**Hot-swap tray for one 3.5-inch drive**

**Who and why**
- Data-centre technicians change drives at the front of a running rack server, with one hand and no tool.
- Volume: 200,000 a year.

**Drive**
- SFF-8301: 101.6 × 147 × 26.1 mm, connector to the rear, about 10 W.
- Held by its four side holes with our 6-32 × 3/16 flat-head screws (100°), which may enter 2.39 to 3.56 mm.
- Behind the drive, keep the lowest 5 mm clear for the connector. Nothing reaches over 3 mm behind its connector end.

**Server cage**
- The guides take a body 104.5 mm wide and 26.6 mm high. Around it, the gap is up to 0.2 mm to the cage and 0.4 mm to the next tray.
- The cage face lies 174.7 mm ahead of the seated drive's connector end.
- The left wall has a 5.2 mm deep lip at the face. Behind it are two cut-outs, 6 to 11 mm above and below mid-height, 8 mm long, with 5 mm of free depth outside the body.

**Use**
- The connector resists with 50 N. The technician's hand gives no more than 20 N.
- The tray itself moves the drive through at least the last 4.5 mm in and the first 4.5 mm out.
- It locks when home. One finger releases it with 3 to 10 N.
- Whatever the hand pulls bears 100 N, both locked and fully open.

**Limits**
- At most 6 mm in front of the cage face when locked.
- Empty mass up to 150 g.
- Air at 0.8 l/s, front to rear, with at most 10 Pa lost in the tray's front.
- No air opening longer than 7.5 mm in any direction through the shielding. Earth contact on all four sides before the connector mates.
- 5 to 60 °C; plastics to UL 94 V-0.

# The design

**Half a millimetre of height to spare**

The body may be 26.6 mm high and the drive takes 26.1 mm, so a steel floor doesn't fit. The frame is therefore a U: a front plate and two walls, with the drive as the cross-tie. Its base sits 0.3 mm above the sliding edges.

Across the width, 104.5 − 101.6 leaves 1.45 mm a side for wall and clearance. I use 1.2 mm galvanised steel, DX51D, with 102.1 mm between the walls. The countersinks are 0.78 mm deep, so that the screw heads stand 0.1 mm proud. Sheet of 1.0 mm loses twice: it leaves a land of only 0.22 mm under them, and a 4.76 mm screw could enter 3.66 mm, over the limit. With 1.2 mm the screw enters 3.2 mm on a centred drive. Moulded walls of this thickness would be some twenty times softer and wouldn't carry earth current.

The walls step down towards the rear, which leads them into the guides. The left wall ends in a tab 0.8 mm behind the drive and 5.5 mm above its base.

**Seating against 50 N with a light hand**

Contact springs around the tray add friction: about 20 × 4.2 N × 0.2 = 17 N. The mechanism must overcome 67 N, so a plain push-in handle fails the 20 N limit.

A lever on an upright pin at the left can use the cage's lip. Its claws reach behind the lip to pull the tray in, and its heel pushes on the cage face to get it out. The lip bears about 6 mm from the pin, but while the claws still stand at a slant the effective arm is longer: some 13.5 mm with friction, 4.5 mm before home. A 30 mm lever would need 67 × 13.5 / 30 = 30 N before any latch force, and would stand only about 19 mm out when open. I run the lever 84 mm from the pin, across the air inlet. At 75 mm the hand gives 12 N early in the stroke. At the end it gives about 13 N, of which some 7 N pushes the latch aside.

The lever opens 45°. Its claws then lie 0.3 mm inside the body's width, so the tray slides freely. The claws take hold near 40° and draw the tray in 5.6 mm. The heel moves it out about 5 mm.

**A handle for 100 N when open**

Open, the lever is also the handle. Two tails on its hubs meet a wall in the bezel, 11.3 mm from the pin. A pull of 100 N square to the lever at 75 mm puts 7500 / 11.3 = 660 N on that wall and about 740 N on the pin.

So each of the two hubs runs between two lugs. With 370 N on a hub and 6.5 mm between lug centres, the 3 mm stainless pin sees about 150 MPa. A 2 mm pin would see about 520 MPa. The lower lug holds only about 0.95 mm of the pin above its end chamfer, and bears about 70 MPa.

Bezel and lever are PBT-GF30 V0: stiff when warm, and steady in size where pins and catches must line up.

**A button that pushes in and a hook that moves aside**

The easiest motion for a finger is straight in. A hook fixed to such a button would move along the catch's own path and never clear it. A sideways slide would work but needs a grip. I separate the two: the button carries the knob of a small bell crank, whose hook swings sideways.

Button travel of 2.3 mm turns the latch 17°. The hook overlaps the lever's catch by 1.2 mm and clears it by about 0.8 mm after play. Its holding face is square to the line to its pin, so a pull doesn't cam it open. A locked pull of 100 N puts (100 × 75 + 100 × 6) / 82 = about 100 N on the hook. The 2.3 × 6 mm arm then sees 46 MPa, before the rise at the rounded root. The latch is die-cast in zinc, Zamak 5.

The button is PC-ABS V0. Its guides lie 18.7 mm deep in the bezel, so a press near the end of the 25 mm plate doesn't jam it. Its spring, 0.5 mm wire, gives about 3.5 N at rest and 6.7 N pressed. A torsion spring of 0.7 mm wire on the hinge pin kicks the released lever out about 4°, or 6 mm at the tip, until the heel meets the cage. That shows it's unlocked and gives a finger hold.

**Air through a closed electrical front**

Removing 10 W at a 10 °C rise takes 0.83 l/s. The lever has 95 vents, 2.8 mm square, with about 715 mm² open: 1.2 m/s. Behind them, the shield has 48 holes, 4.9 mm square, in three windows, with about 1,140 mm² open. At 2.5 velocity heads for each grid, the loss is about 3 Pa.

Contacts cut from the frame itself would be 12³, or some 1,700 times, as stiff as ones of 0.1 mm. The shield is therefore a separate pressing of 0.1 mm hard 301 strip, clamped between bezel and frame. Nine arched fingers above, nine below and one at each side stand 0.5 mm beyond the frame. Upper and lower fingers line up, so stacked trays meet crown on crown and share the squeeze. Each is pressed 0.3 to 0.5 mm. As a beam resting at both ends, 48EIδ/L³ gives 2.5 to 4.2 N for the upper and lower ones.

**Making 200,000 a year**

- Frame and shield run in progressive dies. The frame's burr faces inwards, away from guides and hands. The shield's fingers are cut free before forming.
- Bezel, lever and button are injection moulded and the latch is die-cast, all with draft and near-even walls. Slides form the bezel's pin holes and claw notches, the lever's throat and catch, and the button's slot and barbs.
- Springs are coiled. Pins are cut from stainless 304 wire and knurled where they grip.
- Label, inspection dot and insulating strip are die-cut polyester film. The thickest is 0.15 mm, to fit beside the drive.
- Four 2.5 × 10 mm thread-forming screws are bought. They enter the bezel from behind and clamp the earth path.

**Building from the front piece backwards**

1. Put the button spring in the bezel and snap in the button.
2. Slide in the latch with its knob in the button's slot, then press its pin in from below.
3. Lay in the lever spring. Put the catch behind the hook, swing the hubs between the lugs while a blade holds the spring's leg back, and press in the hinge pin from above.
4. Check latching and opening.
5. Set shield and frame on the bezel's two pegs and drive the screws.
6. Apply the films.

**Check against the brief**

- Body 104.5 × 26.6 mm: met. Claws stand 4.5 mm out, within the 5 mm.
- Drive fit: met for the drive's size and hole positions. Screw depth: met at nominal sizes. With flush heads a screw would enter 3.56 mm where the wall is drawn against the drive, which is the limit itself and leaves nothing for tolerances. The heads therefore stand 0.1 mm proud: 4.76 − 1.2 − 0.1 = 3.46 mm. Walls drawn in leave room for that: 101.6 + 2 × 1.3 = 104.2 mm of the 104.5 mm. Whether the 0.1 mm of depth left covers the spread of sheet and screw heads must still be checked.
- Rear space: met, 2.5 mm behind the connector end and the lowest 5.5 mm clear.
- Front: met, 5.0 mm ahead of the cage face.
- Stroke: met, 5.6 mm in and about 5 mm out.
- Hand force: about 13 N calculated on the lever; to be tested. Not met for the push before it where the cage leaves no gap above and below: some 18 to 16 mm before home, the upper and lower fingers enter together on their slopes. At about 3.3 N each, slope and friction take 18 × 3.3 × 0.42 = about 25 N from the hand alone. After that, it works against up to 17 N of friction until the claws take hold. The fingers must be made softer or flatter.
- Release: met by calculation, 3.5 to 6.7 N.
- 100 N locked: met by calculation. The hook's root is estimated near 100 MPa. Damp PA6-GF30 would hold only some 70 MPa at 60 °C; the die-cast zinc is good for over 200 MPa and adds less than 2 g.
- 100 N open: not met at 60 °C. The corners of the stop wall are estimated at 104 to 114 MPa against a strength of 120 MPa, a thin margin even when cool, and only some 90 MPa is left at 60 °C. The wall must be thicker and its corners rounder, worked out for that heat, at the cost of some width in the left air window; the tails' edges must be rounded to clear those corners. The model below still lacks this wall with the tails rounded to suit, and can't be released without them.
- Mass: met, about 123 g as drawn and under 125 g with the thicker stop wall. The frame is 8,900 mm² × 1.2 mm × 7.85 g/cm³ = 84 g.
- Air: about 3 Pa calculated; to be tested.
- Air openings: met, 6.4 mm corner to corner.
- Earth contact: met on all four sides, with about 15 mm of travel left. The weak spot is the single finger at each side: on the right, nearly 17 mm of the side gap has no contact. Its leakage must be measured before release; if it's too high, that side needs a second finger.
- Temperature: to be tested. Flame class: met by the V-0 grades of the moulded pieces; to be tested for the polyester films.

One more limit stays open. If the tray is blocked, forcing the lever may break the heel at an estimated 70 N at the hand, or the claws at 85 N. The brief sets 100 N only for the locked and the fully open lever, so the buyer must be asked what a blocked one has to bear. If it's more than this, heel and claws must be thicker.

design.py (build123d, millimetres) builds the pieces and their assembly, and ends with product, the parts list, where each made piece names the folder of its shop programs. Its other words: bodies: what moves as one, the first standing still; joins: how the copies of a body hold; joints: a tree, each at 0 in the pose drawn; after: joints that move first; holds_by: the pair that keeps a setting, or hand, or load; flexible: thin and springy; stops: copies that meet at the end of a range; loops: pins that close a linkage; springs: their two ends; order: each copy with the way it comes from, and how far; show: about six seconds of the product at work; along: threaded on before the wire is fixed; part_of: the larger machine; yearly: how many are made in a year; spec: the ratings, loads, sizes and flows of such a product; turn: leaves its place by turning; tools: tool points with their payload.

FILE: design.py
"""Hot-swap tray for a 3.5-inch drive, without the drive, its four screws and the server's cage.
The bezel's rear face is y = 0. The frame stands on z = 0, and the shield's lower fingers press 0.5 into that floor.
The pieces at the front are built about the frame's middle height."""
from math import asin, atan2, cos, degrees, radians, sin, tan

from build123d import *


# Drive, SFF-8301: 101.6 x 147 x 26.1
DRIVE_HOLE_END, DRIVE_HOLE_PITCH, DRIVE_HOLE_UP = 28.5, 101.6, 6.35

# Frame; heights along the walls count from the lower edge
HEIGHT, INSIDE, SHEET, FRAME_R = 26.6, 102.1, 1.2, 1.3
MID = HEIGHT / 2
DRIVE_END, DRIVE_LIFT = 153.5, 0.3  # its connector end; its base above the edges that the tray slides on
DRIVE_HOLES = [DRIVE_END - DRIVE_HOLE_END - n * DRIVE_HOLE_PITCH for n in (0, 1)]
DRIVE_HOLE_Z = DRIVE_LIFT + DRIVE_HOLE_UP
DRIVE_HOLE_D, SINK_D, SINK_CONE = 4.9, 6.76, 100  # 6-32 UNC x 3/16 flat heads of 100 degrees stand 0.1 proud, ASME B18.6.3
RAMP_L, RAMP_DROP, EDGE_R = 13, 2.3, 0.6
LEFT_STEP, RIGHT_STEP = (106.5, 18.1), (132.5, 19.8)  # where each wall drops, and to what height
RIGHT_END, END_R = 156, 1.5
TAB_Y, TAB_IN, TAB_UP = DRIVE_END + 0.8, 5, 5.8  # the left wall's tab, behind the drive and above its connector
TAB_RELIEF = TAB_Y - FRAME_R - SHEET
RIGHT_HOLES = [(63.5, 3.3, 3), (149.5, 17.2, 1.6)]  # y, height, diameter
RIGHT_CUT = (141.5, 3.3, 4, 3)  # y, height, length, width
NICK, NICK_R = (82, 2.4, 0.7), 0.6  # y, length and depth of the notch in the right wall's top edge
SCREWS = [(x, z) for x in (-42, 45.5) for z in (3.3, -3.3)]  # x, z; a driver passes the tab
SCREW_D, SCREW_L, SCREW_HOLE, PILOT_D, BOSS_D = 2.5, 10, 3, 2.1, 5.4
PEGS, PEG_D, PEG_HOLE, PEG_SLOT = [(-46.5, 0), (37, 7.5)], 2, 2.1, 2.7  # they locate and key bezel, shield and frame

# Air: three windows in bezel and frame, each with 4 x 4 square holes in the shield
AIR, AIR_R, AIR_WEB, AIR_RIB = 4.9, 0.6, 0.4, 1.2
WINDOWS = [-22.9 + n * 22.4 for n in range(3)]
WINDOW_W, WINDOW_H = 4 * AIR + 3 * AIR_WEB, 4 * AIR + 2 * AIR_WEB + AIR_RIB
AIR_COLUMNS = [x + (n - 1.5) * (AIR + AIR_WEB) for x in WINDOWS for n in range(4)]
AIR_ROWS = sorted(way * ((AIR_RIB + AIR) / 2 + n * (AIR + AIR_WEB)) for way in (1, -1) for n in (0, 1))

# Bezel
DRAFT, SHUT_DRAFT, CORNER_R = 0.5, 3, 0.5
HALF_W, HALF_H = 52, 12.8
WEB_Y, WEB, WALL = -10.4, 1.6, 1.7  # the web's front is the parting
BROW_Y, BLOCK_Y, NOSE_Y = -13.5, -22.1, -25.8  # front edges: behind the lever, behind the button, between the two
MITRE_X, DIVIDER = 26.3, (38.1, 39.4)
ROOM_W, ROOM_H, REAR_H = HALF_W - WALL, 10.9, 11.1  # half width and half heights inside
PIVOT, LUG_R, PIN_D, PIN_L, PRESS = Vector(-46.5, -18.5), 5.5, 3, 24.7, 0.02
PIN_FLOOR, PIN_VENT, PIN_CHAMFER = -12.1, 2, 0.3  # the step that the pin stands on, and the hole under it
PIN_Z = PIN_FLOOR + PIN_L / 2
PIN_NOTCH = (1.4, 3.4, 0.6)  # width, reach and depth of the notch behind the pin
INNER_LUG, SADDLE_W, SADDLE_T = (3.9, 6.1), 7.4, 1.4  # heights of the inner lugs; the rib that the lever spring lies in
RECESS, SIDE_L, SIDE_FINGER_W = 0.25, 2.4, 4.6
SIDE_FINGERS = [(1, -5.7), (-1, 0)]  # side and height; the left one runs between the cage's cut-outs
LATCH_AT, LATCH_PIN_D, LATCH_PIN_L, LATCH_PIN_TOP = Vector(35.4, -13), 2, 19, 6.4
LATCH_PIN_Z = LATCH_PIN_TOP - LATCH_PIN_L / 2
PASSAGE = (37.6, 40.4, 3.25, -23.3)  # the latch's way through the divider: x, x, half height, front
STOP_X, CLAW_ROOM = -35.8, 2.3  # the wall that stops the lever's tails; depth of the notches for the open claws
STOP_RIB = 1.2  # two ribs in line with the inner lugs tie that wall to the left screw bosses
SHELF_X, SHELF_Y, SHELF_Z = 32.6, -16.2, (4.6, 7)
SPRING_X, POST_D, POST_L = 47.5, 2.6, 3

# Lever, about its pivot
FACE_Y, FACE_T, HEEL_X, TIP_X, SWING = -7.5, 1.6, -6.8, 84, 45
BACK_Y = FACE_Y + FACE_T
LEVER_H, FLANGE_Y, HUB_H, HUB_T, SEAM, TIP_SEAM = 12.7, 1.7, 10.65, 4.2, 0.3, 0.5
OVERTRAVEL = degrees(TIP_SEAM * 2 ** 0.5 / (TIP_X - FACE_Y))  # past shut, until the tip's seam closes
VENT, VENT_PITCH, VENTS, VENT_X = 2.8, 3.85, (19, 5), 44.5
DIMPLE_D, DIMPLE_DEEP, EDGE_BREAK = 2.6, 0.4, 0.3
HUB_R, HUB_X, RIB_T, RIB_L = 4.2, 5, 1.5, 32
FLANGE_H = HUB_H - 0.1  # half height between the flanges, so that the drafted ribs are one with them
HEEL_Y, THROAT_R = -3, 2  # heel and claw take the cage's lip, 5.2 wide, between them
CLAW_X, CLAW_Y, CLAW_TIP = -10.2, 2.5, 1.3
TAIL_ROOT, TAIL_LEFT, TAIL_Y, TAIL_R, TAIL_LAND, TAIL_RELIEF = (-3.3, 10), -2.5, 16.2, 16, 1.4, 0.6
CATCH_X, CATCH_T, CATCH_BAR, CATCH_H, CATCH_R, LEAD_IN = 82.8, 1.9, 2.4, 3.8, 0.8, (4, 1.5)
RUN = 0.2  # play of lever and latch on their pins

# Button, about the middle of its plate's back
BUTTON_X, BUTTON_W, BUTTON_H, BUTTON_T, CROWN, TRAVEL = 45.65, 11.9, 25, 1.3, 0.5, 2.3
BUTTON_Y = BLOCK_Y - TRAVEL
STEM_L, STEM_T, STEM_X, STEM_PLAY = 11.3, 1.5, (-3.6, -1.9), 0.25
GUIDE_L, GUIDE_H, GUIDE_RIB = 21, ROOM_H - STEM_PLAY, 6.2  # length and half height; half height between their ribs
TONGUE_X, BARB_W, BARB_L, BARB_H = -0.3, 3.2, 2.4, 11.3

# Latch, about its pin
LATCH_H, LATCH_HUB_D, LATCH_HUB_H = 6, 4.8, 8.8
HOOK_X, HOOK_Y, HOOK_L, ARM_X = -0.3, -7.2, 2.4, (1.2, 3.5)
KNOB, KNOB_D = Vector(7.2, -3.3), 2.6
CATCH_Y = LATCH_AT.Y + HOOK_Y + 0.05 - PIVOT.Y  # the lever's face that the hook holds
LATCH_SWING = degrees(asin((KNOB.Y + TRAVEL) / KNOB.length) - atan2(KNOB.Y, KNOB.X))

# Shield
FOIL, FOIL_R = 0.1, 0.6
SHIELD_W, SHIELD_H, BAND_W, BAND_L, SIDE_H = 104, 25.9, 102, 10.4, 20
FINGER_PITCH, SLIT, FINGER_ROOT = 11, 0.4, -9.2
FINGERS, FINGER_W = 9, 5.6  # in each band; the lower ones meet the next tray's upper ones crown on crown
FINGER_ANGLE, FINGER_R, FINGER_SLOPE, SIDE_FINGER_SLOPE = 14, 5, 2.8, 2.4
SIDE_FINGER_ROOT = -SIDE_L - 0.3
WINDOW_IN = 1.2  # how far the openings at the bends reach into the panel
SIDE_SLOTS, SIDE_SLOT_L = [(2.1, 2.8), (-0.9, 1.2)], 1.4  # z and height; length

# Springs
WIRE, COIL_R, COIL_PITCH, COILS, WIND = 0.7, 2.1, 0.8, 8, 80
LEG_ANGLES, FOOT_L, FOOT_R = (27, 35), 1.5, 1.5  # the legs' slopes to bezel and lever
COIL_TURN = 360 * COILS + 180 - sum(LEG_ANGLES)
SPRING_D, SPRING_WIRE, SPRING_COILS, SPRING_FREE = 4, 0.5, 11, 16.5
SPRING_L = WEB_Y - BUTTON_Y

# Films
FILM, LABEL, LABEL_R, DOT_D, STRIP_T, STRIP = 0.1, (44, 10), 0.6, 12, 0.15, (21, 8)
LABEL_AT, DOT_AT, STRIP_AT = (78.5, 9.8), (47.5, 12.8), (143.5, 17.6)  # y, height


def pad(x0, x1, z0, z1, y0, y1, draft=DRAFT, mode=Mode.ADD):
    """A block or cut that narrows from y0 to y1."""
    wide, high, inset = x1 - x0, z1 - z0, abs(y1 - y0) * tan(radians(draft))
    with Locations(Location(((x0 + x1) / 2, (y0 + y1) / 2, (z0 + z1) / 2), (0, 0, 180 * (y1 < y0)))):
        return Wedge(wide, abs(y1 - y0), high, inset, inset, wide - inset, high - inset, mode=mode)


def pocket(x0, x1, z0, z1, y0, y1, floor=True):
    """A pocket from its mouth at y0, with rounded corners; without a floor it runs through."""
    room = pad(x0, x1, z0, z1, y0, y1, mode=Mode.PRIVATE)
    corners = [e for e in room.edges() if abs(e.center().Y - y0) > 0.1 and (floor or abs(e.center().Y - y1) > 0.1)]
    add(room.fillet(CORNER_R, corners), mode=Mode.SUBTRACT)


def post(x, z, d, y0, y1, draft=DRAFT, mode=Mode.ADD):
    """A round post or hole that narrows from y0 to y1."""
    length = abs(y1 - y0)
    with Locations(Plane((x, y0, z), z_dir=(0, y1 - y0, 0))):
        Cone(d / 2, d / 2 - length * tan(radians(draft)), length, align=(Align.CENTER, Align.CENTER, Align.MIN), mode=mode)


def bent(plane, points, radius, thickness, width):
    """A strip along a line with rounded bends, as wide on both sides of the plane."""
    with BuildSketch(plane) as section:
        with BuildLine():
            FilletPolyline(*points, radius=radius)
        trace(line_width=thickness)
    return extrude(section.sketch, width / 2, both=True)


def fixing_holes():
    """Holes for the screws and pegs in shield and front plate; the second peg has a slot."""
    with BuildSketch(mode=Mode.PRIVATE) as holes:
        with Locations(*SCREWS):
            Circle(SCREW_HOLE / 2)
        with Locations(PEGS[0]):
            Circle(PEG_HOLE / 2)
        with Locations(PEGS[1]):
            SlotOverall(PEG_SLOT, PEG_HOLE)
    return holes.sketch


def wall_edge(step, end):
    """The top edge of a wall from front to rear: y, height and corner radius."""
    y, low = step
    return [(y - RAMP_L, HEIGHT, 10), (y, HEIGHT - RAMP_DROP, EDGE_R), (y, low, EDGE_R), (end, low, END_R)]


def make_frame():
    side, front, tab = (INSIDE + SHEET) / 2, FOIL + SHEET / 2, TAB_IN - INSIDE / 2
    with BuildPart() as frame:
        line = [(side, RIGHT_END), (side, front), (-side, front), (-side, TAB_Y + SHEET / 2), (tab, TAB_Y + SHEET / 2)]
        bent(Plane.XY.offset(MID), line, FRAME_R + SHEET / 2, SHEET, HEIGHT)
        # outlines of the two walls
        with BuildSketch(Plane.YZ, mode=Mode.PRIVATE) as right:
            corners = [(0, 0, 0), (0, HEIGHT, 0), *wall_edge(RIGHT_STEP, RIGHT_END), (RIGHT_END, 0, EDGE_R)]
            with BuildLine():
                FilletPolyline(*[c[:2] for c in corners], radius=[c[2] for c in corners], close=True)
            make_face()
            for y, z, d in RIGHT_HOLES:
                with Locations((y, z)):
                    Circle(d / 2, mode=Mode.SUBTRACT)
            with Locations(RIGHT_CUT[:2]):
                RectangleRounded(*RIGHT_CUT[2:], EDGE_R, mode=Mode.SUBTRACT)
            with Locations((NICK[0], HEIGHT)):
                RectangleRounded(NICK[1], 2 * NICK[2], NICK_R, mode=Mode.SUBTRACT)
        with BuildSketch(Plane.YZ, mode=Mode.PRIVATE) as left:
            end = TAB_Y + 2 * SHEET
            corners = [(0, 0, 0), (0, HEIGHT, 0), *wall_edge(LEFT_STEP, end)[:-1], (end, LEFT_STEP[1], 0), (end, TAB_UP, 0), (TAB_RELIEF, TAB_UP, EDGE_R), (TAB_RELIEF, 0, EDGE_R)]
            with BuildLine():
                FilletPolyline(*[c[:2] for c in corners], radius=[c[2] for c in corners], close=True)
            make_face()
        walls = [extrude(wall.sketch, INSIDE, dir=(way, 0, 0), mode=Mode.PRIVATE) for wall, way in ((right, 1), (left, -1))]
        add(walls[0] + walls[1], mode=Mode.INTERSECT)
        fillet(frame.edges().filter_by(Axis.Y).filter_by_position(Axis.Y, TAB_Y, end).filter_by_position(Axis.X, tab - 0.1, tab + 0.1), EDGE_R)
        # the drive's side holes, SFF-8301
        for way in (1, -1):
            with Locations(*[Plane((way * (INSIDE / 2 + SHEET), y, DRIVE_HOLE_Z), z_dir=(way, 0, 0)) for y in DRIVE_HOLES]):
                CounterSinkHole(DRIVE_HOLE_D / 2, SINK_D / 2, 2 * SHEET, SINK_CONE)
        # air windows and fixing holes in the front plate
        with BuildSketch(Plane.XZ.shift_origin((0, 0, MID))):
            with Locations(*[(x, 0) for x in WINDOWS]):
                RectangleRounded(WINDOW_W, WINDOW_H, EDGE_R)
            add(fixing_holes())
        extrude(amount=-2 * SHEET, mode=Mode.SUBTRACT)
    return frame.part


def latch_passage(mode):
    """The latch's way through the divider, which widens to the rear."""
    x0, x1, half, front = PASSAGE
    reach = WEB_Y + WEB
    grow = (reach - front) * tan(radians(SHUT_DRAFT))
    return pad(x0 - grow, x1 + grow, -half - grow, half + grow, reach, front, SHUT_DRAFT, mode)


def pin_notch(mode, high=1):
    """The notch in the upper lug behind the hinge pin."""
    wide, reach, deep = PIN_NOTCH
    with BuildSketch(Plane.XY.offset(HALF_H - deep)) as notch:
        with Locations(PIVOT + (0, (reach - wide / 2) / 2)):
            SlotOverall(reach + wide / 2, wide, rotation=90)
    return extrude(notch.sketch, high, mode=mode)


def claw_notch(way, mode, left=-HALF_W - 1):
    """The notch in the left wall that the upper or lower claw swings into."""
    z0, z1 = sorted((way * (INNER_LUG[1] + 0.1), way * (REAR_H - 0.2)))
    return pad(left, 1 - ROOM_W, z0, z1, WEB_Y, WEB_Y + CLAW_ROOM, 0, mode)


def make_bezel():
    left, right = WINDOWS[0] - WINDOW_W / 2 - 0.1, WINDOWS[-1] + WINDOW_W / 2 + 0.1
    with BuildPart() as bezel:
        # shell in front of the web, with the rooms of lever and button
        pad(-HALF_W, HALF_W, -HALF_H, HALF_H, WEB_Y, NOSE_Y)
        pad(-HALF_W - 5, DIVIDER[0], -ROOM_H, ROOM_H, NOSE_Y, WEB_Y, mode=Mode.SUBTRACT)
        pad(DIVIDER[1], ROOM_W, -ROOM_H, ROOM_H, NOSE_Y, WEB_Y, mode=Mode.SUBTRACT)
        pad(DIVIDER[1], HALF_W + 5, -HEIGHT, HEIGHT, NOSE_Y, BLOCK_Y, mode=Mode.SUBTRACT)
        # two inner lugs, so that the pin is borne on both sides of each hub
        for way in (1, -1):
            pad(-HALF_W, left, *sorted(way * z for z in INNER_LUG), WEB_Y, NOSE_Y)
        lug = PIVOT + Vector(1, -1).normalized() * LUG_R
        with BuildSketch():
            Polygon((-HALF_W - 1, 0), (-HALF_W - 1, PIVOT.Y), PIVOT, lug, (lug.X + BROW_Y - lug.Y, BROW_Y), (MITRE_X, BROW_Y),
                    (MITRE_X + BROW_Y - NOSE_Y + 1, NOSE_Y - 1), (HALF_W + 1, NOSE_Y - 1), (HALF_W + 1, 0), align=None)
            with Locations(PIVOT):
                Circle(LUG_R)
        extrude(amount=HEIGHT, both=True, mode=Mode.INTERSECT)
        # skirt under the shield, with the recesses of its side contacts
        pad(-HALF_W, HALF_W, -HALF_H, HALF_H, WEB_Y, 0)
        for way, z in SIDE_FINGERS:
            recess = sorted((way * (HALF_W - RECESS), way * (HALF_W + 1)))
            pad(*recess, -HEIGHT, HEIGHT, 0, -SIDE_L - 0.2, mode=Mode.SUBTRACT)
            pad(*recess, z - SIDE_FINGER_W / 2 - SLIT, z + SIDE_FINGER_W / 2 + SLIT, 0, WEB_Y, mode=Mode.SUBTRACT)
        chamfer(bezel.edges().group_by(Axis.Y)[-1], 0.4)
        # two chambers behind the web
        pocket(-ROOM_W, STOP_X, STOP_RIB - INNER_LUG[1], INNER_LUG[1] - STOP_RIB, 0, WEB_Y + WEB)
        pocket(right + WALL, ROOM_W, -ROOM_H, ROOM_H, 0, WEB_Y + WEB)
        # ways through the web: x, x, z, z; a rib across the air windows keeps fingers off the shield
        rib = [BUTTON_X + STEM_X[0] - STEM_PLAY, BUTTON_X + STEM_X[1] + STEM_PLAY]
        ways = [*[(x - WINDOW_W / 2 - 0.1, x + WINDOW_W / 2 + 0.1, AIR_RIB / 2 - 0.1, REAR_H) for x in WINDOWS],
                (-ROOM_W, STOP_X, INNER_LUG[1], REAR_H),  # the lever's tail
                (DIVIDER[1], ROOM_W, GUIDE_H - STEM_T - 1, ROOM_H),  # the button's guide and tongue
                (*rib, GUIDE_RIB - 0.4, GUIDE_H - 1),  # the guide's rib
                (BUTTON_X + TONGUE_X, ROOM_W, GUIDE_H - 1, BARB_H + 0.35)]  # the barb, which catches on its front end
        for way in (1, -1):
            for x0, x1, *heights in ways:
                pocket(x0, x1, *sorted(way * z for z in heights), 0, WEB_Y, floor=False)
            claw_notch(way, Mode.SUBTRACT)
        # screw bosses, the left ones on the stop's ribs and the right ones tied to the wall, and pegs
        for x, z in SCREWS:
            post(x, z, BOSS_D, WEB_Y + WEB, 0)
            if x > 0:
                pad(x, ROOM_W + 0.3, z - 0.55, z + 0.55, WEB_Y + WEB, -1)
            post(x, z, PILOT_D, 0, WEB_Y + WEB / 2, mode=Mode.SUBTRACT)
            post(x, z, SCREW_D + 0.2, 0, -0.8, 30, Mode.SUBTRACT)
        for x, z in PEGS:
            post(x, z, PEG_D + 1, WEB_Y + WEB, 0)
            post(x, z, PEG_D, 0, FOIL + SHEET, 0.1)
            post(x, z, PEG_D - 0.1, FOIL + SHEET, FOIL + SHEET + 0.5, 30)
        # shelves for the latch, whose hub seats in the corner of web and divider
        for way in (1, -1):
            pad(SHELF_X, DIVIDER[0] + 0.5, *sorted(way * z for z in SHELF_Z), WEB_Y, SHELF_Y)
        latch_passage(Mode.SUBTRACT)
        # post for the button spring and saddle for the lever spring
        post(SPRING_X, 0, POST_D, WEB_Y, WEB_Y - POST_L, 3)
        pad(PIVOT.X - SADDLE_W / 2, PIVOT.X + SADDLE_W / 2, -SADDLE_T / 2, SADDLE_T / 2, WEB_Y, PIVOT.Y + 0.5)
        with Locations(PIVOT):
            Cylinder(COIL_R + WIRE / 2 + RUN, 2 * SADDLE_T, mode=Mode.SUBTRACT)
        # pin holes, each with a floor; the latch's enters from below
        with Locations(PIVOT + (0, 0, PIN_FLOOR)):
            Cylinder((PIN_D - PRESS) / 2, HEIGHT, align=(Align.CENTER, Align.CENTER, Align.MIN), mode=Mode.SUBTRACT)
            Cylinder(PIN_VENT / 2, HEIGHT, mode=Mode.SUBTRACT)
        pin_notch(Mode.SUBTRACT)
        with Locations(LATCH_AT + (0, 0, LATCH_PIN_TOP)):
            Cylinder((LATCH_PIN_D - PRESS) / 2, HEIGHT, align=(Align.CENTER, Align.CENTER, Align.MAX), mode=Mode.SUBTRACT)
    return bezel.part


def catch_window(mode=Mode.PRIVATE, reach=CATCH_X + 1):
    """The window in the lever's end wall that the hook enters."""
    with BuildSketch(Plane.YZ.offset(CATCH_X - CATCH_T - 0.2)) as window:
        with Locations(((CATCH_Y + BACK_Y + 1.2) / 2, 0)):
            RectangleRounded(CATCH_Y - BACK_Y - 1.2, 2 * CATCH_H, CATCH_R)
    return extrude(window.sketch, reach - CATCH_X + CATCH_T + 0.2, mode=mode)

def make_lever():
    mitre = MITRE_X + BROW_Y - PIVOT.X - PIVOT.Y - TIP_SEAM * 2 ** 0.5  # x + y along the seam at the tip
    seam = (LUG_R + SEAM) * 2 ** 0.5  # x - y along the seam at the lug
    stop = (STOP_X - PIVOT.X - 0.05) * 2 ** 0.5  # x + y along the land at each tail's tip, which lies on the bezel's wall when open
    edge, land = stop - TAIL_RELIEF, TAIL_Y - TAIL_LAND
    tooth = BROW_Y - TIP_SEAM - 0.2 - PIVOT.Y
    catch_y = CATCH_Y + CATCH_BAR
    with BuildPart() as lever:
        # face and flanges
        pad(HEEL_X, TIP_X, -LEVER_H, LEVER_H, FACE_Y + EDGE_BREAK, FACE_Y, 45)
        pad(HEEL_X, TIP_X, -LEVER_H, LEVER_H, FACE_Y + EDGE_BREAK, tooth)
        pocket(HEEL_X - 5, TIP_X + 5, -FLANGE_H, FLANGE_H, tooth, BACK_Y)
        with BuildSketch():
            Polygon((HEEL_X - 1, FACE_Y - 1), (mitre - FACE_Y + 1, FACE_Y - 1), (mitre - tooth, tooth), (mitre - tooth - 0.8, tooth),
                    (mitre - 2 * tooth - 0.8 + FLANGE_Y, FLANGE_Y), (seam + FLANGE_Y, FLANGE_Y), (seam + BACK_Y, BACK_Y), (-HUB_R, BACK_Y),
                    (HEEL_X - 1, BACK_Y - 0.4), align=None)
        extrude(amount=HEIGHT, both=True, mode=Mode.INTERSECT)
        # two hub plates, each with a heel, a claw, a tail, and a rib that runs out under its flange
        with BuildPart(mode=Mode.PRIVATE) as hub:
            pad(CLAW_X - 1, HUB_X, HUB_H - HUB_T, HUB_H, BACK_Y - 0.5, TAIL_Y)
            pad(0, RIB_L, HUB_H - RIB_T, HUB_H, BACK_Y - 0.5, TAIL_Y)
            with BuildSketch() as plate:
                Polygon((HEEL_X + 0.05, BACK_Y - 0.5), (RIB_L, BACK_Y - 0.5), (RIB_L + BACK_Y - FLANGE_Y, FLANGE_Y), (edge - FLANGE_Y, FLANGE_Y),
                        (stop - land + 0.1, edge - stop + land - 0.1), (stop - land, land), (stop - TAIL_Y, TAIL_Y), (TAIL_LEFT, TAIL_Y), TAIL_ROOT,
                        (CLAW_X + 0.1, CLAW_Y + CLAW_TIP), (CLAW_X, CLAW_Y + 0.05), (-HUB_R, CLAW_Y - 0.05), (-HUB_R, HEEL_Y), (HEEL_X + 0.1, HEEL_Y - 0.2), align=None)
                for corner, radius in (((edge - FLANGE_Y, FLANGE_Y), TAIL_R), ((-HUB_R, CLAW_Y), THROAT_R), ((-HUB_R, HEEL_Y), THROAT_R), ((HEEL_X, HEEL_Y), EDGE_BREAK)):
                    fillet(plate.vertices().sort_by_distance(corner)[0], radius)
            extrude(amount=HEIGHT, mode=Mode.INTERSECT)
            Cylinder((PIN_D + RUN) / 2, HEIGHT, mode=Mode.SUBTRACT)
            mirror(about=Plane.XY)
        add(hub.part)
        # end wall with the catch; its sloping corners lead the lever's tip into the bezel
        pad(CATCH_X - CATCH_T, CATCH_X, -HUB_H, HUB_H, BACK_Y, catch_y)
        end = lever.faces().sort_by_distance((CATCH_X - CATCH_T / 2, catch_y, 0))[0]
        chamfer(end.edges().filter_by(Axis.X), *LEAD_IN[::-1], reference=end)
        chamfer(lever.edges().filter_by(Axis.Z).filter_by_position(Axis.Y, catch_y - 0.01, catch_y + 0.01).sort_by(Axis.X)[-1], 0.6)
        catch_window(Mode.SUBTRACT)
        # vents and dimple
        vent = pad(-VENT / 2, VENT / 2, -VENT / 2, VENT / 2, BACK_Y, FACE_Y, 1, Mode.PRIVATE)
        add([Pos(VENT_X + at.position.X, 0, at.position.Y) * vent for at in GridLocations(VENT_PITCH, VENT_PITCH, *VENTS)], mode=Mode.SUBTRACT)
        post(0, 0, DIMPLE_D, FACE_Y, FACE_Y + DIMPLE_DEEP, 60, Mode.SUBTRACT)
    return lever.part


def knob_slot(mode=Mode.PRIVATE, start=STEM_X[0] - 1):
    """The slot in the button's stem that the latch's knob runs in."""
    with BuildSketch(Plane.YZ.offset(start)) as slot:
        with Locations((LATCH_AT.Y + KNOB.Y - BUTTON_Y, 0)):
            RectangleRounded(KNOB_D + RUN + 0.1, LATCH_H + 0.8, 0.2)
    return extrude(slot.sketch, STEM_X[1] + 0.2 - start, mode=mode)


def make_button():
    left, right = DIVIDER[1] + STEM_PLAY + 0.1 - BUTTON_X, ROOM_W - STEM_PLAY - BUTTON_X
    with BuildPart() as button:
        with BuildSketch(Plane.XZ):
            RectangleRounded(BUTTON_W, BUTTON_H, 0.8)
        extrude(amount=BUTTON_T + CROWN, taper=3)
        with BuildSketch(Plane.YZ):
            with BuildLine():
                ThreePointArc((-BUTTON_T, -MID), (-BUTTON_T - CROWN + 0.01, 0), (-BUTTON_T, MID))
                Polyline((-BUTTON_T, MID), (0, MID), (0, -MID), (-BUTTON_T, -MID))
            make_face()
        extrude(amount=BUTTON_W, both=True, mode=Mode.INTERSECT)
        chamfer(button.faces().sort_by(Axis.Y)[0].edges(), EDGE_BREAK)
        # stem: a web between two ribbed guides, and beside each a tongue whose barb lies in line with the spring
        with BuildPart(mode=Mode.PRIVATE) as guides:
            pad(left, TONGUE_X - 1.1, GUIDE_H - STEM_T, GUIDE_H, 0, GUIDE_L)
            pad(*STEM_X, GUIDE_RIB, GUIDE_H - 0.5, 0, GUIDE_L)
            pad(TONGUE_X, right, GUIDE_H - STEM_T, GUIDE_H, 0, SPRING_L + BARB_L)
            with BuildSketch(Plane.YZ.offset(SPRING_X - BUTTON_X)):
                Polygon((SPRING_L, GUIDE_H - 0.5), (SPRING_L + BARB_L, GUIDE_H - 0.5), (SPRING_L + 0.5, BARB_H - 0.02), (SPRING_L, BARB_H), align=None)
            extrude(amount=BARB_W / 2, both=True)
            mirror(about=Plane.XY)
        add(guides.part)
        pad(*STEM_X, 0.5 - GUIDE_H, GUIDE_H - 0.5, 0, STEM_L)
        fillet([e for e in button.edges().filter_by(Axis.Z, tolerance=1) if abs(e.center().Y) < 0.01 and STEM_X[0] - 0.1 < e.center().X < STEM_X[1] + 0.1], CORNER_R)
        knob_slot(Mode.SUBTRACT)
        post(SPRING_X - BUTTON_X, 0, POST_D, 0, POST_L, 3)
    return button.part


def make_latch():
    """A bell crank: the button carries its knob, and its hook holds the lever."""
    nose_y = HOOK_Y - HOOK_L
    with BuildPart() as latch:
        with BuildSketch() as outline:
            Polygon((ARM_X[0], 1.8), (ARM_X[0], HOOK_Y), (HOOK_X, HOOK_Y), (HOOK_X, HOOK_Y - 0.4), (ARM_X[0] + 0.2, nose_y), (ARM_X[1] - 0.9, nose_y),
                    (ARM_X[1], nose_y + 1.2), (ARM_X[1], -0.8), align=None)
            with Locations(KNOB):
                Rectangle(KNOB.X - ARM_X[0] - 1, 1.6, align=(Align.MAX, Align.CENTER))
                Circle(KNOB_D / 2)
            fillet([v for v in outline.vertices() if 0 < v.X < KNOB.X and HOOK_Y - 0.1 < v.Y < -2], CORNER_R)
        extrude(amount=LATCH_H / 2)
        draft(latch.faces().filter_by(Plane.XY, reverse=True), Plane.XY, DRAFT)
        Cone(LATCH_HUB_D / 2, LATCH_HUB_D / 2 - 0.06, LATCH_HUB_H / 2, align=(Align.CENTER, Align.CENTER, Align.MIN))
        mirror(about=Plane.XY)
        Cylinder((LATCH_PIN_D + RUN) / 2, HEIGHT, mode=Mode.SUBTRACT)
    return latch.part


def finger(plane, level, width, straight):
    """An arched contact that rises from a flange at that level; the plane's x runs from its root to its tip."""
    half, slope = tan(radians(FINGER_ANGLE / 2)), radians(FINGER_ANGLE)
    root, crown = FOIL_R + FOIL / 2, FINGER_R + FOIL / 2
    leg = root * half + straight + crown * tan(slope)
    foot = root * half
    points = [(-0.5, level), (foot, level), (foot + leg * cos(slope), level + leg * sin(slope)), (foot + 2 * leg * cos(slope), level)]
    bent(plane, points, [root, crown], FOIL, width)


def finger_places():
    """For each finger of the two bands: its band and its x."""
    return [(way, (n - (FINGERS - 1) / 2) * FINGER_PITCH) for way in (1, -1) for n in range(FINGERS)]


def make_shield():
    top, side, rear = (SHIELD_H - FOIL) / 2, (SHIELD_W - FOIL) / 2, FOIL / 2
    with BuildPart() as shield:
        bent(Plane.YZ, [(-BAND_L, top), (rear, top), (rear, -top), (-BAND_L, -top)], FOIL_R + FOIL / 2, FOIL, BAND_W)
        bent(Plane.XY, [(side, -SIDE_L), (side, rear), (-side, rear), (-side, -SIDE_L)], FOIL_R + FOIL / 2, FOIL, SIDE_H)
        # fingers in their openings, and slots in the right side's bend
        for way, x in finger_places():
            with Locations((x, FINGER_ROOT, way * SHIELD_H / 2)):
                Box(FINGER_W + 2 * SLIT, BAND_L, 2 * WINDOW_IN, align=(Align.CENTER, Align.MIN, Align.CENTER), mode=Mode.SUBTRACT)
            finger(Plane((x, FINGER_ROOT, 0), x_dir=(0, 1, 0), z_dir=(way, 0, 0)), top, FINGER_W, FINGER_SLOPE)
        for way, z in SIDE_FINGERS:
            finger(Plane((0, SIDE_FINGER_ROOT, z), x_dir=(0, -1, 0), z_dir=(0, 0, way)), side, SIDE_FINGER_W, SIDE_FINGER_SLOPE)
        for z, high in SIDE_SLOTS:
            with Locations((SHIELD_W / 2, 0, z)):
                Box(2 * WINDOW_IN, 2 * SIDE_SLOT_L, high, mode=Mode.SUBTRACT)
        # air and fixing holes
        with BuildSketch(Plane.XZ):
            with Locations(*[(x, z) for x in AIR_COLUMNS for z in AIR_ROWS]):
                RectangleRounded(AIR, AIR, AIR_R)
            add(fixing_holes())
        extrude(amount=-FOIL, mode=Mode.SUBTRACT)
    return shield.part


def make_hinge_pin():
    with BuildPart() as pin:  # drawn without the knurl at its upper end
        Cylinder(PIN_D / 2, PIN_L)
        chamfer(pin.edges().filter_by(GeomType.CIRCLE), PIN_CHAMFER)
    return pin.part


def spring_legs():
    """For the leg on the bezel and the one on the lever: where it leaves the coil, its knee and its tip."""
    legs = []
    for slope, wall, way in ((LEG_ANGLES[0], WEB_Y - PIVOT.Y, 1), (LEG_ANGLES[1], BACK_Y, -1)):
        heading = Vector(1, 0).rotate(Axis.Z, way * slope)
        start = heading.rotate(Axis.Z, way * 90) * COIL_R + (0, 0, -way * COIL_TURN / 720 * COIL_PITCH)
        knee = start + heading * ((wall - way * WIRE / 2 - start.Y) / heading.Y)
        legs.append((start, knee, knee + (FOOT_R * tan(radians(slope / 2)) + FOOT_L, 0, 0)))
    return legs


def make_lever_spring():
    with BuildPart() as spring:  # the coils are drawn as a sleeve
        with BuildSketch():
            Circle(COIL_R + WIRE / 2 + 0.02)
            Circle(COIL_R - WIRE / 2 - 0.02, mode=Mode.SUBTRACT)
        extrude(amount=COIL_TURN / 720 * COIL_PITCH + WIRE / 2 + 0.02, both=True)
        for leg in spring_legs():
            with BuildLine() as wire:
                FilletPolyline(*leg, radius=FOOT_R)
            with BuildSketch(Plane(leg[0], z_dir=leg[1] - leg[0])):
                Circle(WIRE / 2)
            sweep(path=wire.wire())
    return spring.part


def make_button_spring():
    with BuildPart() as spring:  # the coils are drawn as a sleeve
        with BuildSketch():
            Circle(SPRING_D / 2)
            Circle(SPRING_D / 2 - SPRING_WIRE, mode=Mode.SUBTRACT)
        extrude(amount=SPRING_L)
    return spring.part


def make_label():
    with BuildPart() as label:
        with BuildSketch():
            RectangleRounded(*LABEL, LABEL_R)
        extrude(amount=FILM)
    return label.part


def make_dot():
    with BuildPart() as dot:
        with BuildSketch():
            Circle(DOT_D / 2)
        extrude(amount=FILM)
    return dot.part


def make_strip():
    with BuildPart() as strip:
        with BuildSketch():
            RectangleRounded(*STRIP, LABEL_R)
        extrude(amount=STRIP_T)
    return strip.part


def make_latch_pin():
    with BuildPart() as pin:  # drawn without the knurl at its lower end
        Cylinder(LATCH_PIN_D / 2, LATCH_PIN_L)
        chamfer(pin.edges().filter_by(GeomType.CIRCLE), PIN_CHAMFER)
    return pin.part


def make_screw():
    with BuildPart() as screw:  # pan head, thread-forming; plain shank and straight cross recess
        with BuildSketch(Plane.XZ):
            Polygon((0, -SCREW_L), (0.25, -SCREW_L), (SCREW_D / 2, 2 - SCREW_L), (SCREW_D / 2, 0), (2.4, 0), (2.4, 1.2), (1.65, 2.05), (0, 2.05), align=None)
        revolve(axis=Axis.Z)
        with Locations((0, 0, 2.05)):
            Box(2.6, 0.6, 2.4, mode=Mode.SUBTRACT)
            Box(0.6, 2.6, 2.4, mode=Mode.SUBTRACT)
    return screw.part


UP = Vector(0, 0, MID)
if __name__ == "__main__":
    screw = make_screw()
    assembly = Compound(children=[
        Location() * make_frame(),  # Frame-1
        Location(UP) * make_bezel(),  # Bezel-1
        Location(UP) * make_shield(),  # EMI shield-1
        Location(UP + PIVOT) * make_lever(),  # Lever-1
        Location(UP + PIVOT + (0, 0, PIN_Z)) * make_hinge_pin(),  # Hinge pin-1
        Location(UP + PIVOT) * make_lever_spring(),  # Lever spring-1
        Location((BUTTON_X, BUTTON_Y, MID)) * make_button(),  # Button-1
        Location((SPRING_X, BUTTON_Y, MID), (-90, 0, 0)) * make_button_spring(),  # Button spring-1
        Location(UP + LATCH_AT) * make_latch(),  # Latch-1
        Location(UP + LATCH_AT + (0, 0, LATCH_PIN_Z)) * make_latch_pin(),  # Latch pin-1
        *[Location((x, FOIL + SHEET, MID + z), (-90, 0, 0)) * screw for x, z in SCREWS],  # Bezel screw
        Location(Plane.YZ.offset(-INSIDE / 2)) * Pos(LABEL_AT) * make_label(),  # Label-1
        Location(Plane.YZ.offset(-INSIDE / 2)) * Pos(DOT_AT) * make_dot(),  # Dot label-1
        Location(Plane.YZ.offset(INSIDE / 2 - STRIP_T)) * Pos(STRIP_AT) * make_strip(),  # Insulating strip-1
    ])

product = {
    "name": "3.5-inch hot-swap drive tray",
    "yearly": 200000,
    "part_of": "rack server",
    "pieces": {
        "Frame": {"folder": "frame", "material": "galvanised steel DX51D", "finish": "zinc steel"},
        "Bezel": {"folder": "bezel", "material": "PBT-GF30 V0", "finish": "black plastic"},
        "EMI shield": {"folder": "shield", "material": "stainless spring steel 301", "finish": "stainless steel", "flexible": True},
        "Lever": {"folder": "lever", "material": "PBT-GF30 V0", "finish": "black plastic"},
        "Hinge pin": {"folder": "hinge_pin", "material": "stainless steel 304", "finish": "stainless steel"},
        "Lever spring": {"folder": "lever_spring", "material": "stainless spring steel 301", "finish": "stainless steel", "flexible": True},
        "Button": {"folder": "button", "material": "PC-ABS V0", "finish": "black plastic"},
        "Button spring": {"folder": "button_spring", "material": "stainless spring steel 301", "finish": "stainless steel"},
        "Latch": {"folder": "latch", "material": "die-cast zinc Zamak 5", "finish": "zinc steel"},
        "Latch pin": {"folder": "latch_pin", "material": "stainless steel 304", "finish": "stainless steel"},
        "Bezel screw": {"bought": f"TAPPING {SCREW_D}x{SCREW_L}"},
        "Label": {"folder": "label", "material": "PET", "finish": "white plastic"},
        "Dot label": {"folder": "dot", "material": "PET", "finish": "#8c8c8c plastic"},
        "Insulating strip": {"folder": "strip", "material": "PET", "finish": "#f5d720 plastic"},
    },
    "bodies": {"frame": ["Frame-1"], "lever": ["Lever-1"], "button": ["Button-1"], "latch": ["Latch-1"]},
    "joins": [["Hinge pin-1", "Bezel-1", "press"], ["Latch pin-1", "Bezel-1", "press"],  # their knurls hold them, not the 0.02 drawn
              ["Button-1", "Bezel-1", "snap"],  # its barbs keep it in, and let it slide
              *[[film, "Frame-1", "glue"] for film in ("Label-1", "Dot label-1", "Insulating strip-1")]],  # self-adhesive
    "joints": [
        {"name": "button", "type": "slide", "on": "frame", "moves": "button", "at": [BUTTON_X, BUTTON_Y, MID], "axis": [0, 1, 0], "range": [0, TRAVEL]},
        {"name": "latch", "type": "hinge", "on": "frame", "moves": "latch", "at": UP + LATCH_AT, "axis": [0, 0, 1], "range": [0, LATCH_SWING]},
        {"name": "lever", "type": "hinge", "on": "frame", "moves": "lever", "at": UP + PIVOT, "axis": [0, 0, -1], "range": [-OVERTRAVEL, SWING],
         "after": {"button": TRAVEL}, "holds_by": ["Latch-1", "Lever-1"]},  # only opening needs the button
    ],
    "loops": [{"between": ["button", "latch"], "type": "slot", "at": UP + LATCH_AT + KNOB, "axis": [0, 0, 1], "along": [1, 0, 0]}],
    "stops": [{"joint": "button", "at": TRAVEL, "between": ["Button-1", "Bezel-1"]},
              {"joint": "button", "at": 0, "between": ["Button-1", "Bezel-1"]},
              {"joint": "lever", "at": -OVERTRAVEL, "between": ["Lever-1", "Bezel-1"]},
              {"joint": "lever", "at": SWING, "between": ["Lever-1", "Bezel-1"]}],
    "springs": [{"copy": "Button spring-1", "from": ["button", [SPRING_X, BUTTON_Y, MID]], "to": ["frame", [SPRING_X, WEB_Y, MID]]},
                {"copy": "Lever spring-1", "from": ["frame", UP + PIVOT + spring_legs()[0][2]], "to": ["lever", UP + PIVOT + spring_legs()[1][2]]}],
    "order": [
        {"put": ["Bezel-1"]},
        {"put": ["Button spring-1"], "from": [0, -1, 0], "travel": 20},
        {"put": ["Button-1"], "from": [0, -1, 0], "travel": 20},
        {"put": ["Latch-1"], "path": [[-12, 0, 0], [0, -25, 0]]},
        {"put": ["Latch pin-1"], "from": [0, 0, -1], "travel": 25},
        {"put": ["Lever spring-1"], "from": [0, -1, 0], "travel": 20},
        # the catch goes behind the hook and the hubs swing in between the lugs, while a blade holds the spring's leg back
        {"put": ["Lever-1"], "turn": {"at": UP + LATCH_AT + (0, HOOK_Y + 1), "axis": [0, 0, 1], "angle": 5.5}, "path": [[-1.5, 0, 0], [0, -25, 0]]},
        {"put": ["Hinge pin-1"], "from": [0, 0, 1], "travel": 30},
        {"put": ["EMI shield-1"], "from": [0, 1, 0], "travel": 15},
        {"put": ["Frame-1"], "from": [0, 1, 0], "travel": 15},
        {"put": [f"Bezel screw-{n + 1}" for n in range(len(SCREWS))], "from": [0, 1, 0], "travel": 12},
        {"put": ["Label-1", "Dot label-1"], "from": [1, 0, 0], "travel": 10},
        {"put": ["Insulating strip-1"], "from": [-1, 0, 0], "travel": 10},
    ],
    "show": [{"move": {"button": TRAVEL}, "seconds": 0.8}, {"move": {"lever": SWING}, "seconds": 1.6}, {"move": {"button": 0}, "seconds": 0.5},
             {"move": {"lever": 4}, "seconds": 1.6}, {"move": {"button": TRAVEL}, "seconds": 0.4}, {"move": {"lever": 0}, "seconds": 0.5},
             {"move": {"button": 0}, "seconds": 0.4}],
    "spec": {
        "mates": [["Frame-1", "drive 3.5 bay"]],
        "swap": {"pull": [0, -1, 0], "grip": "Lever-1", "release": "button", "tools": False},
        "air": {"in": [0, -1, 0], "watts": 10, "rise": 10},
        "work": [{"drive": "button", "by": "finger", "out": "latch", "travel": LATCH_SWING}],
        "size": [182, 109.5, 27.6],
        "grams": 123,
        "celsius": [5, 60],
        "loads": [{"on": "Lever-1", "newtons": 100, "way": [0, -1, 0], "at": [30, PIVOT.Y + FACE_Y, MID]}, {"joint": "lever", "newtons": 100},
                  {"on": "Lever-1", "newtons": 50, "way": [0, 1, 0], "at": UP + PIVOT + (CLAW_X + 1, CLAW_Y, HUB_H - HUB_T / 2)}],  # the connector's force, on a claw
    },
}
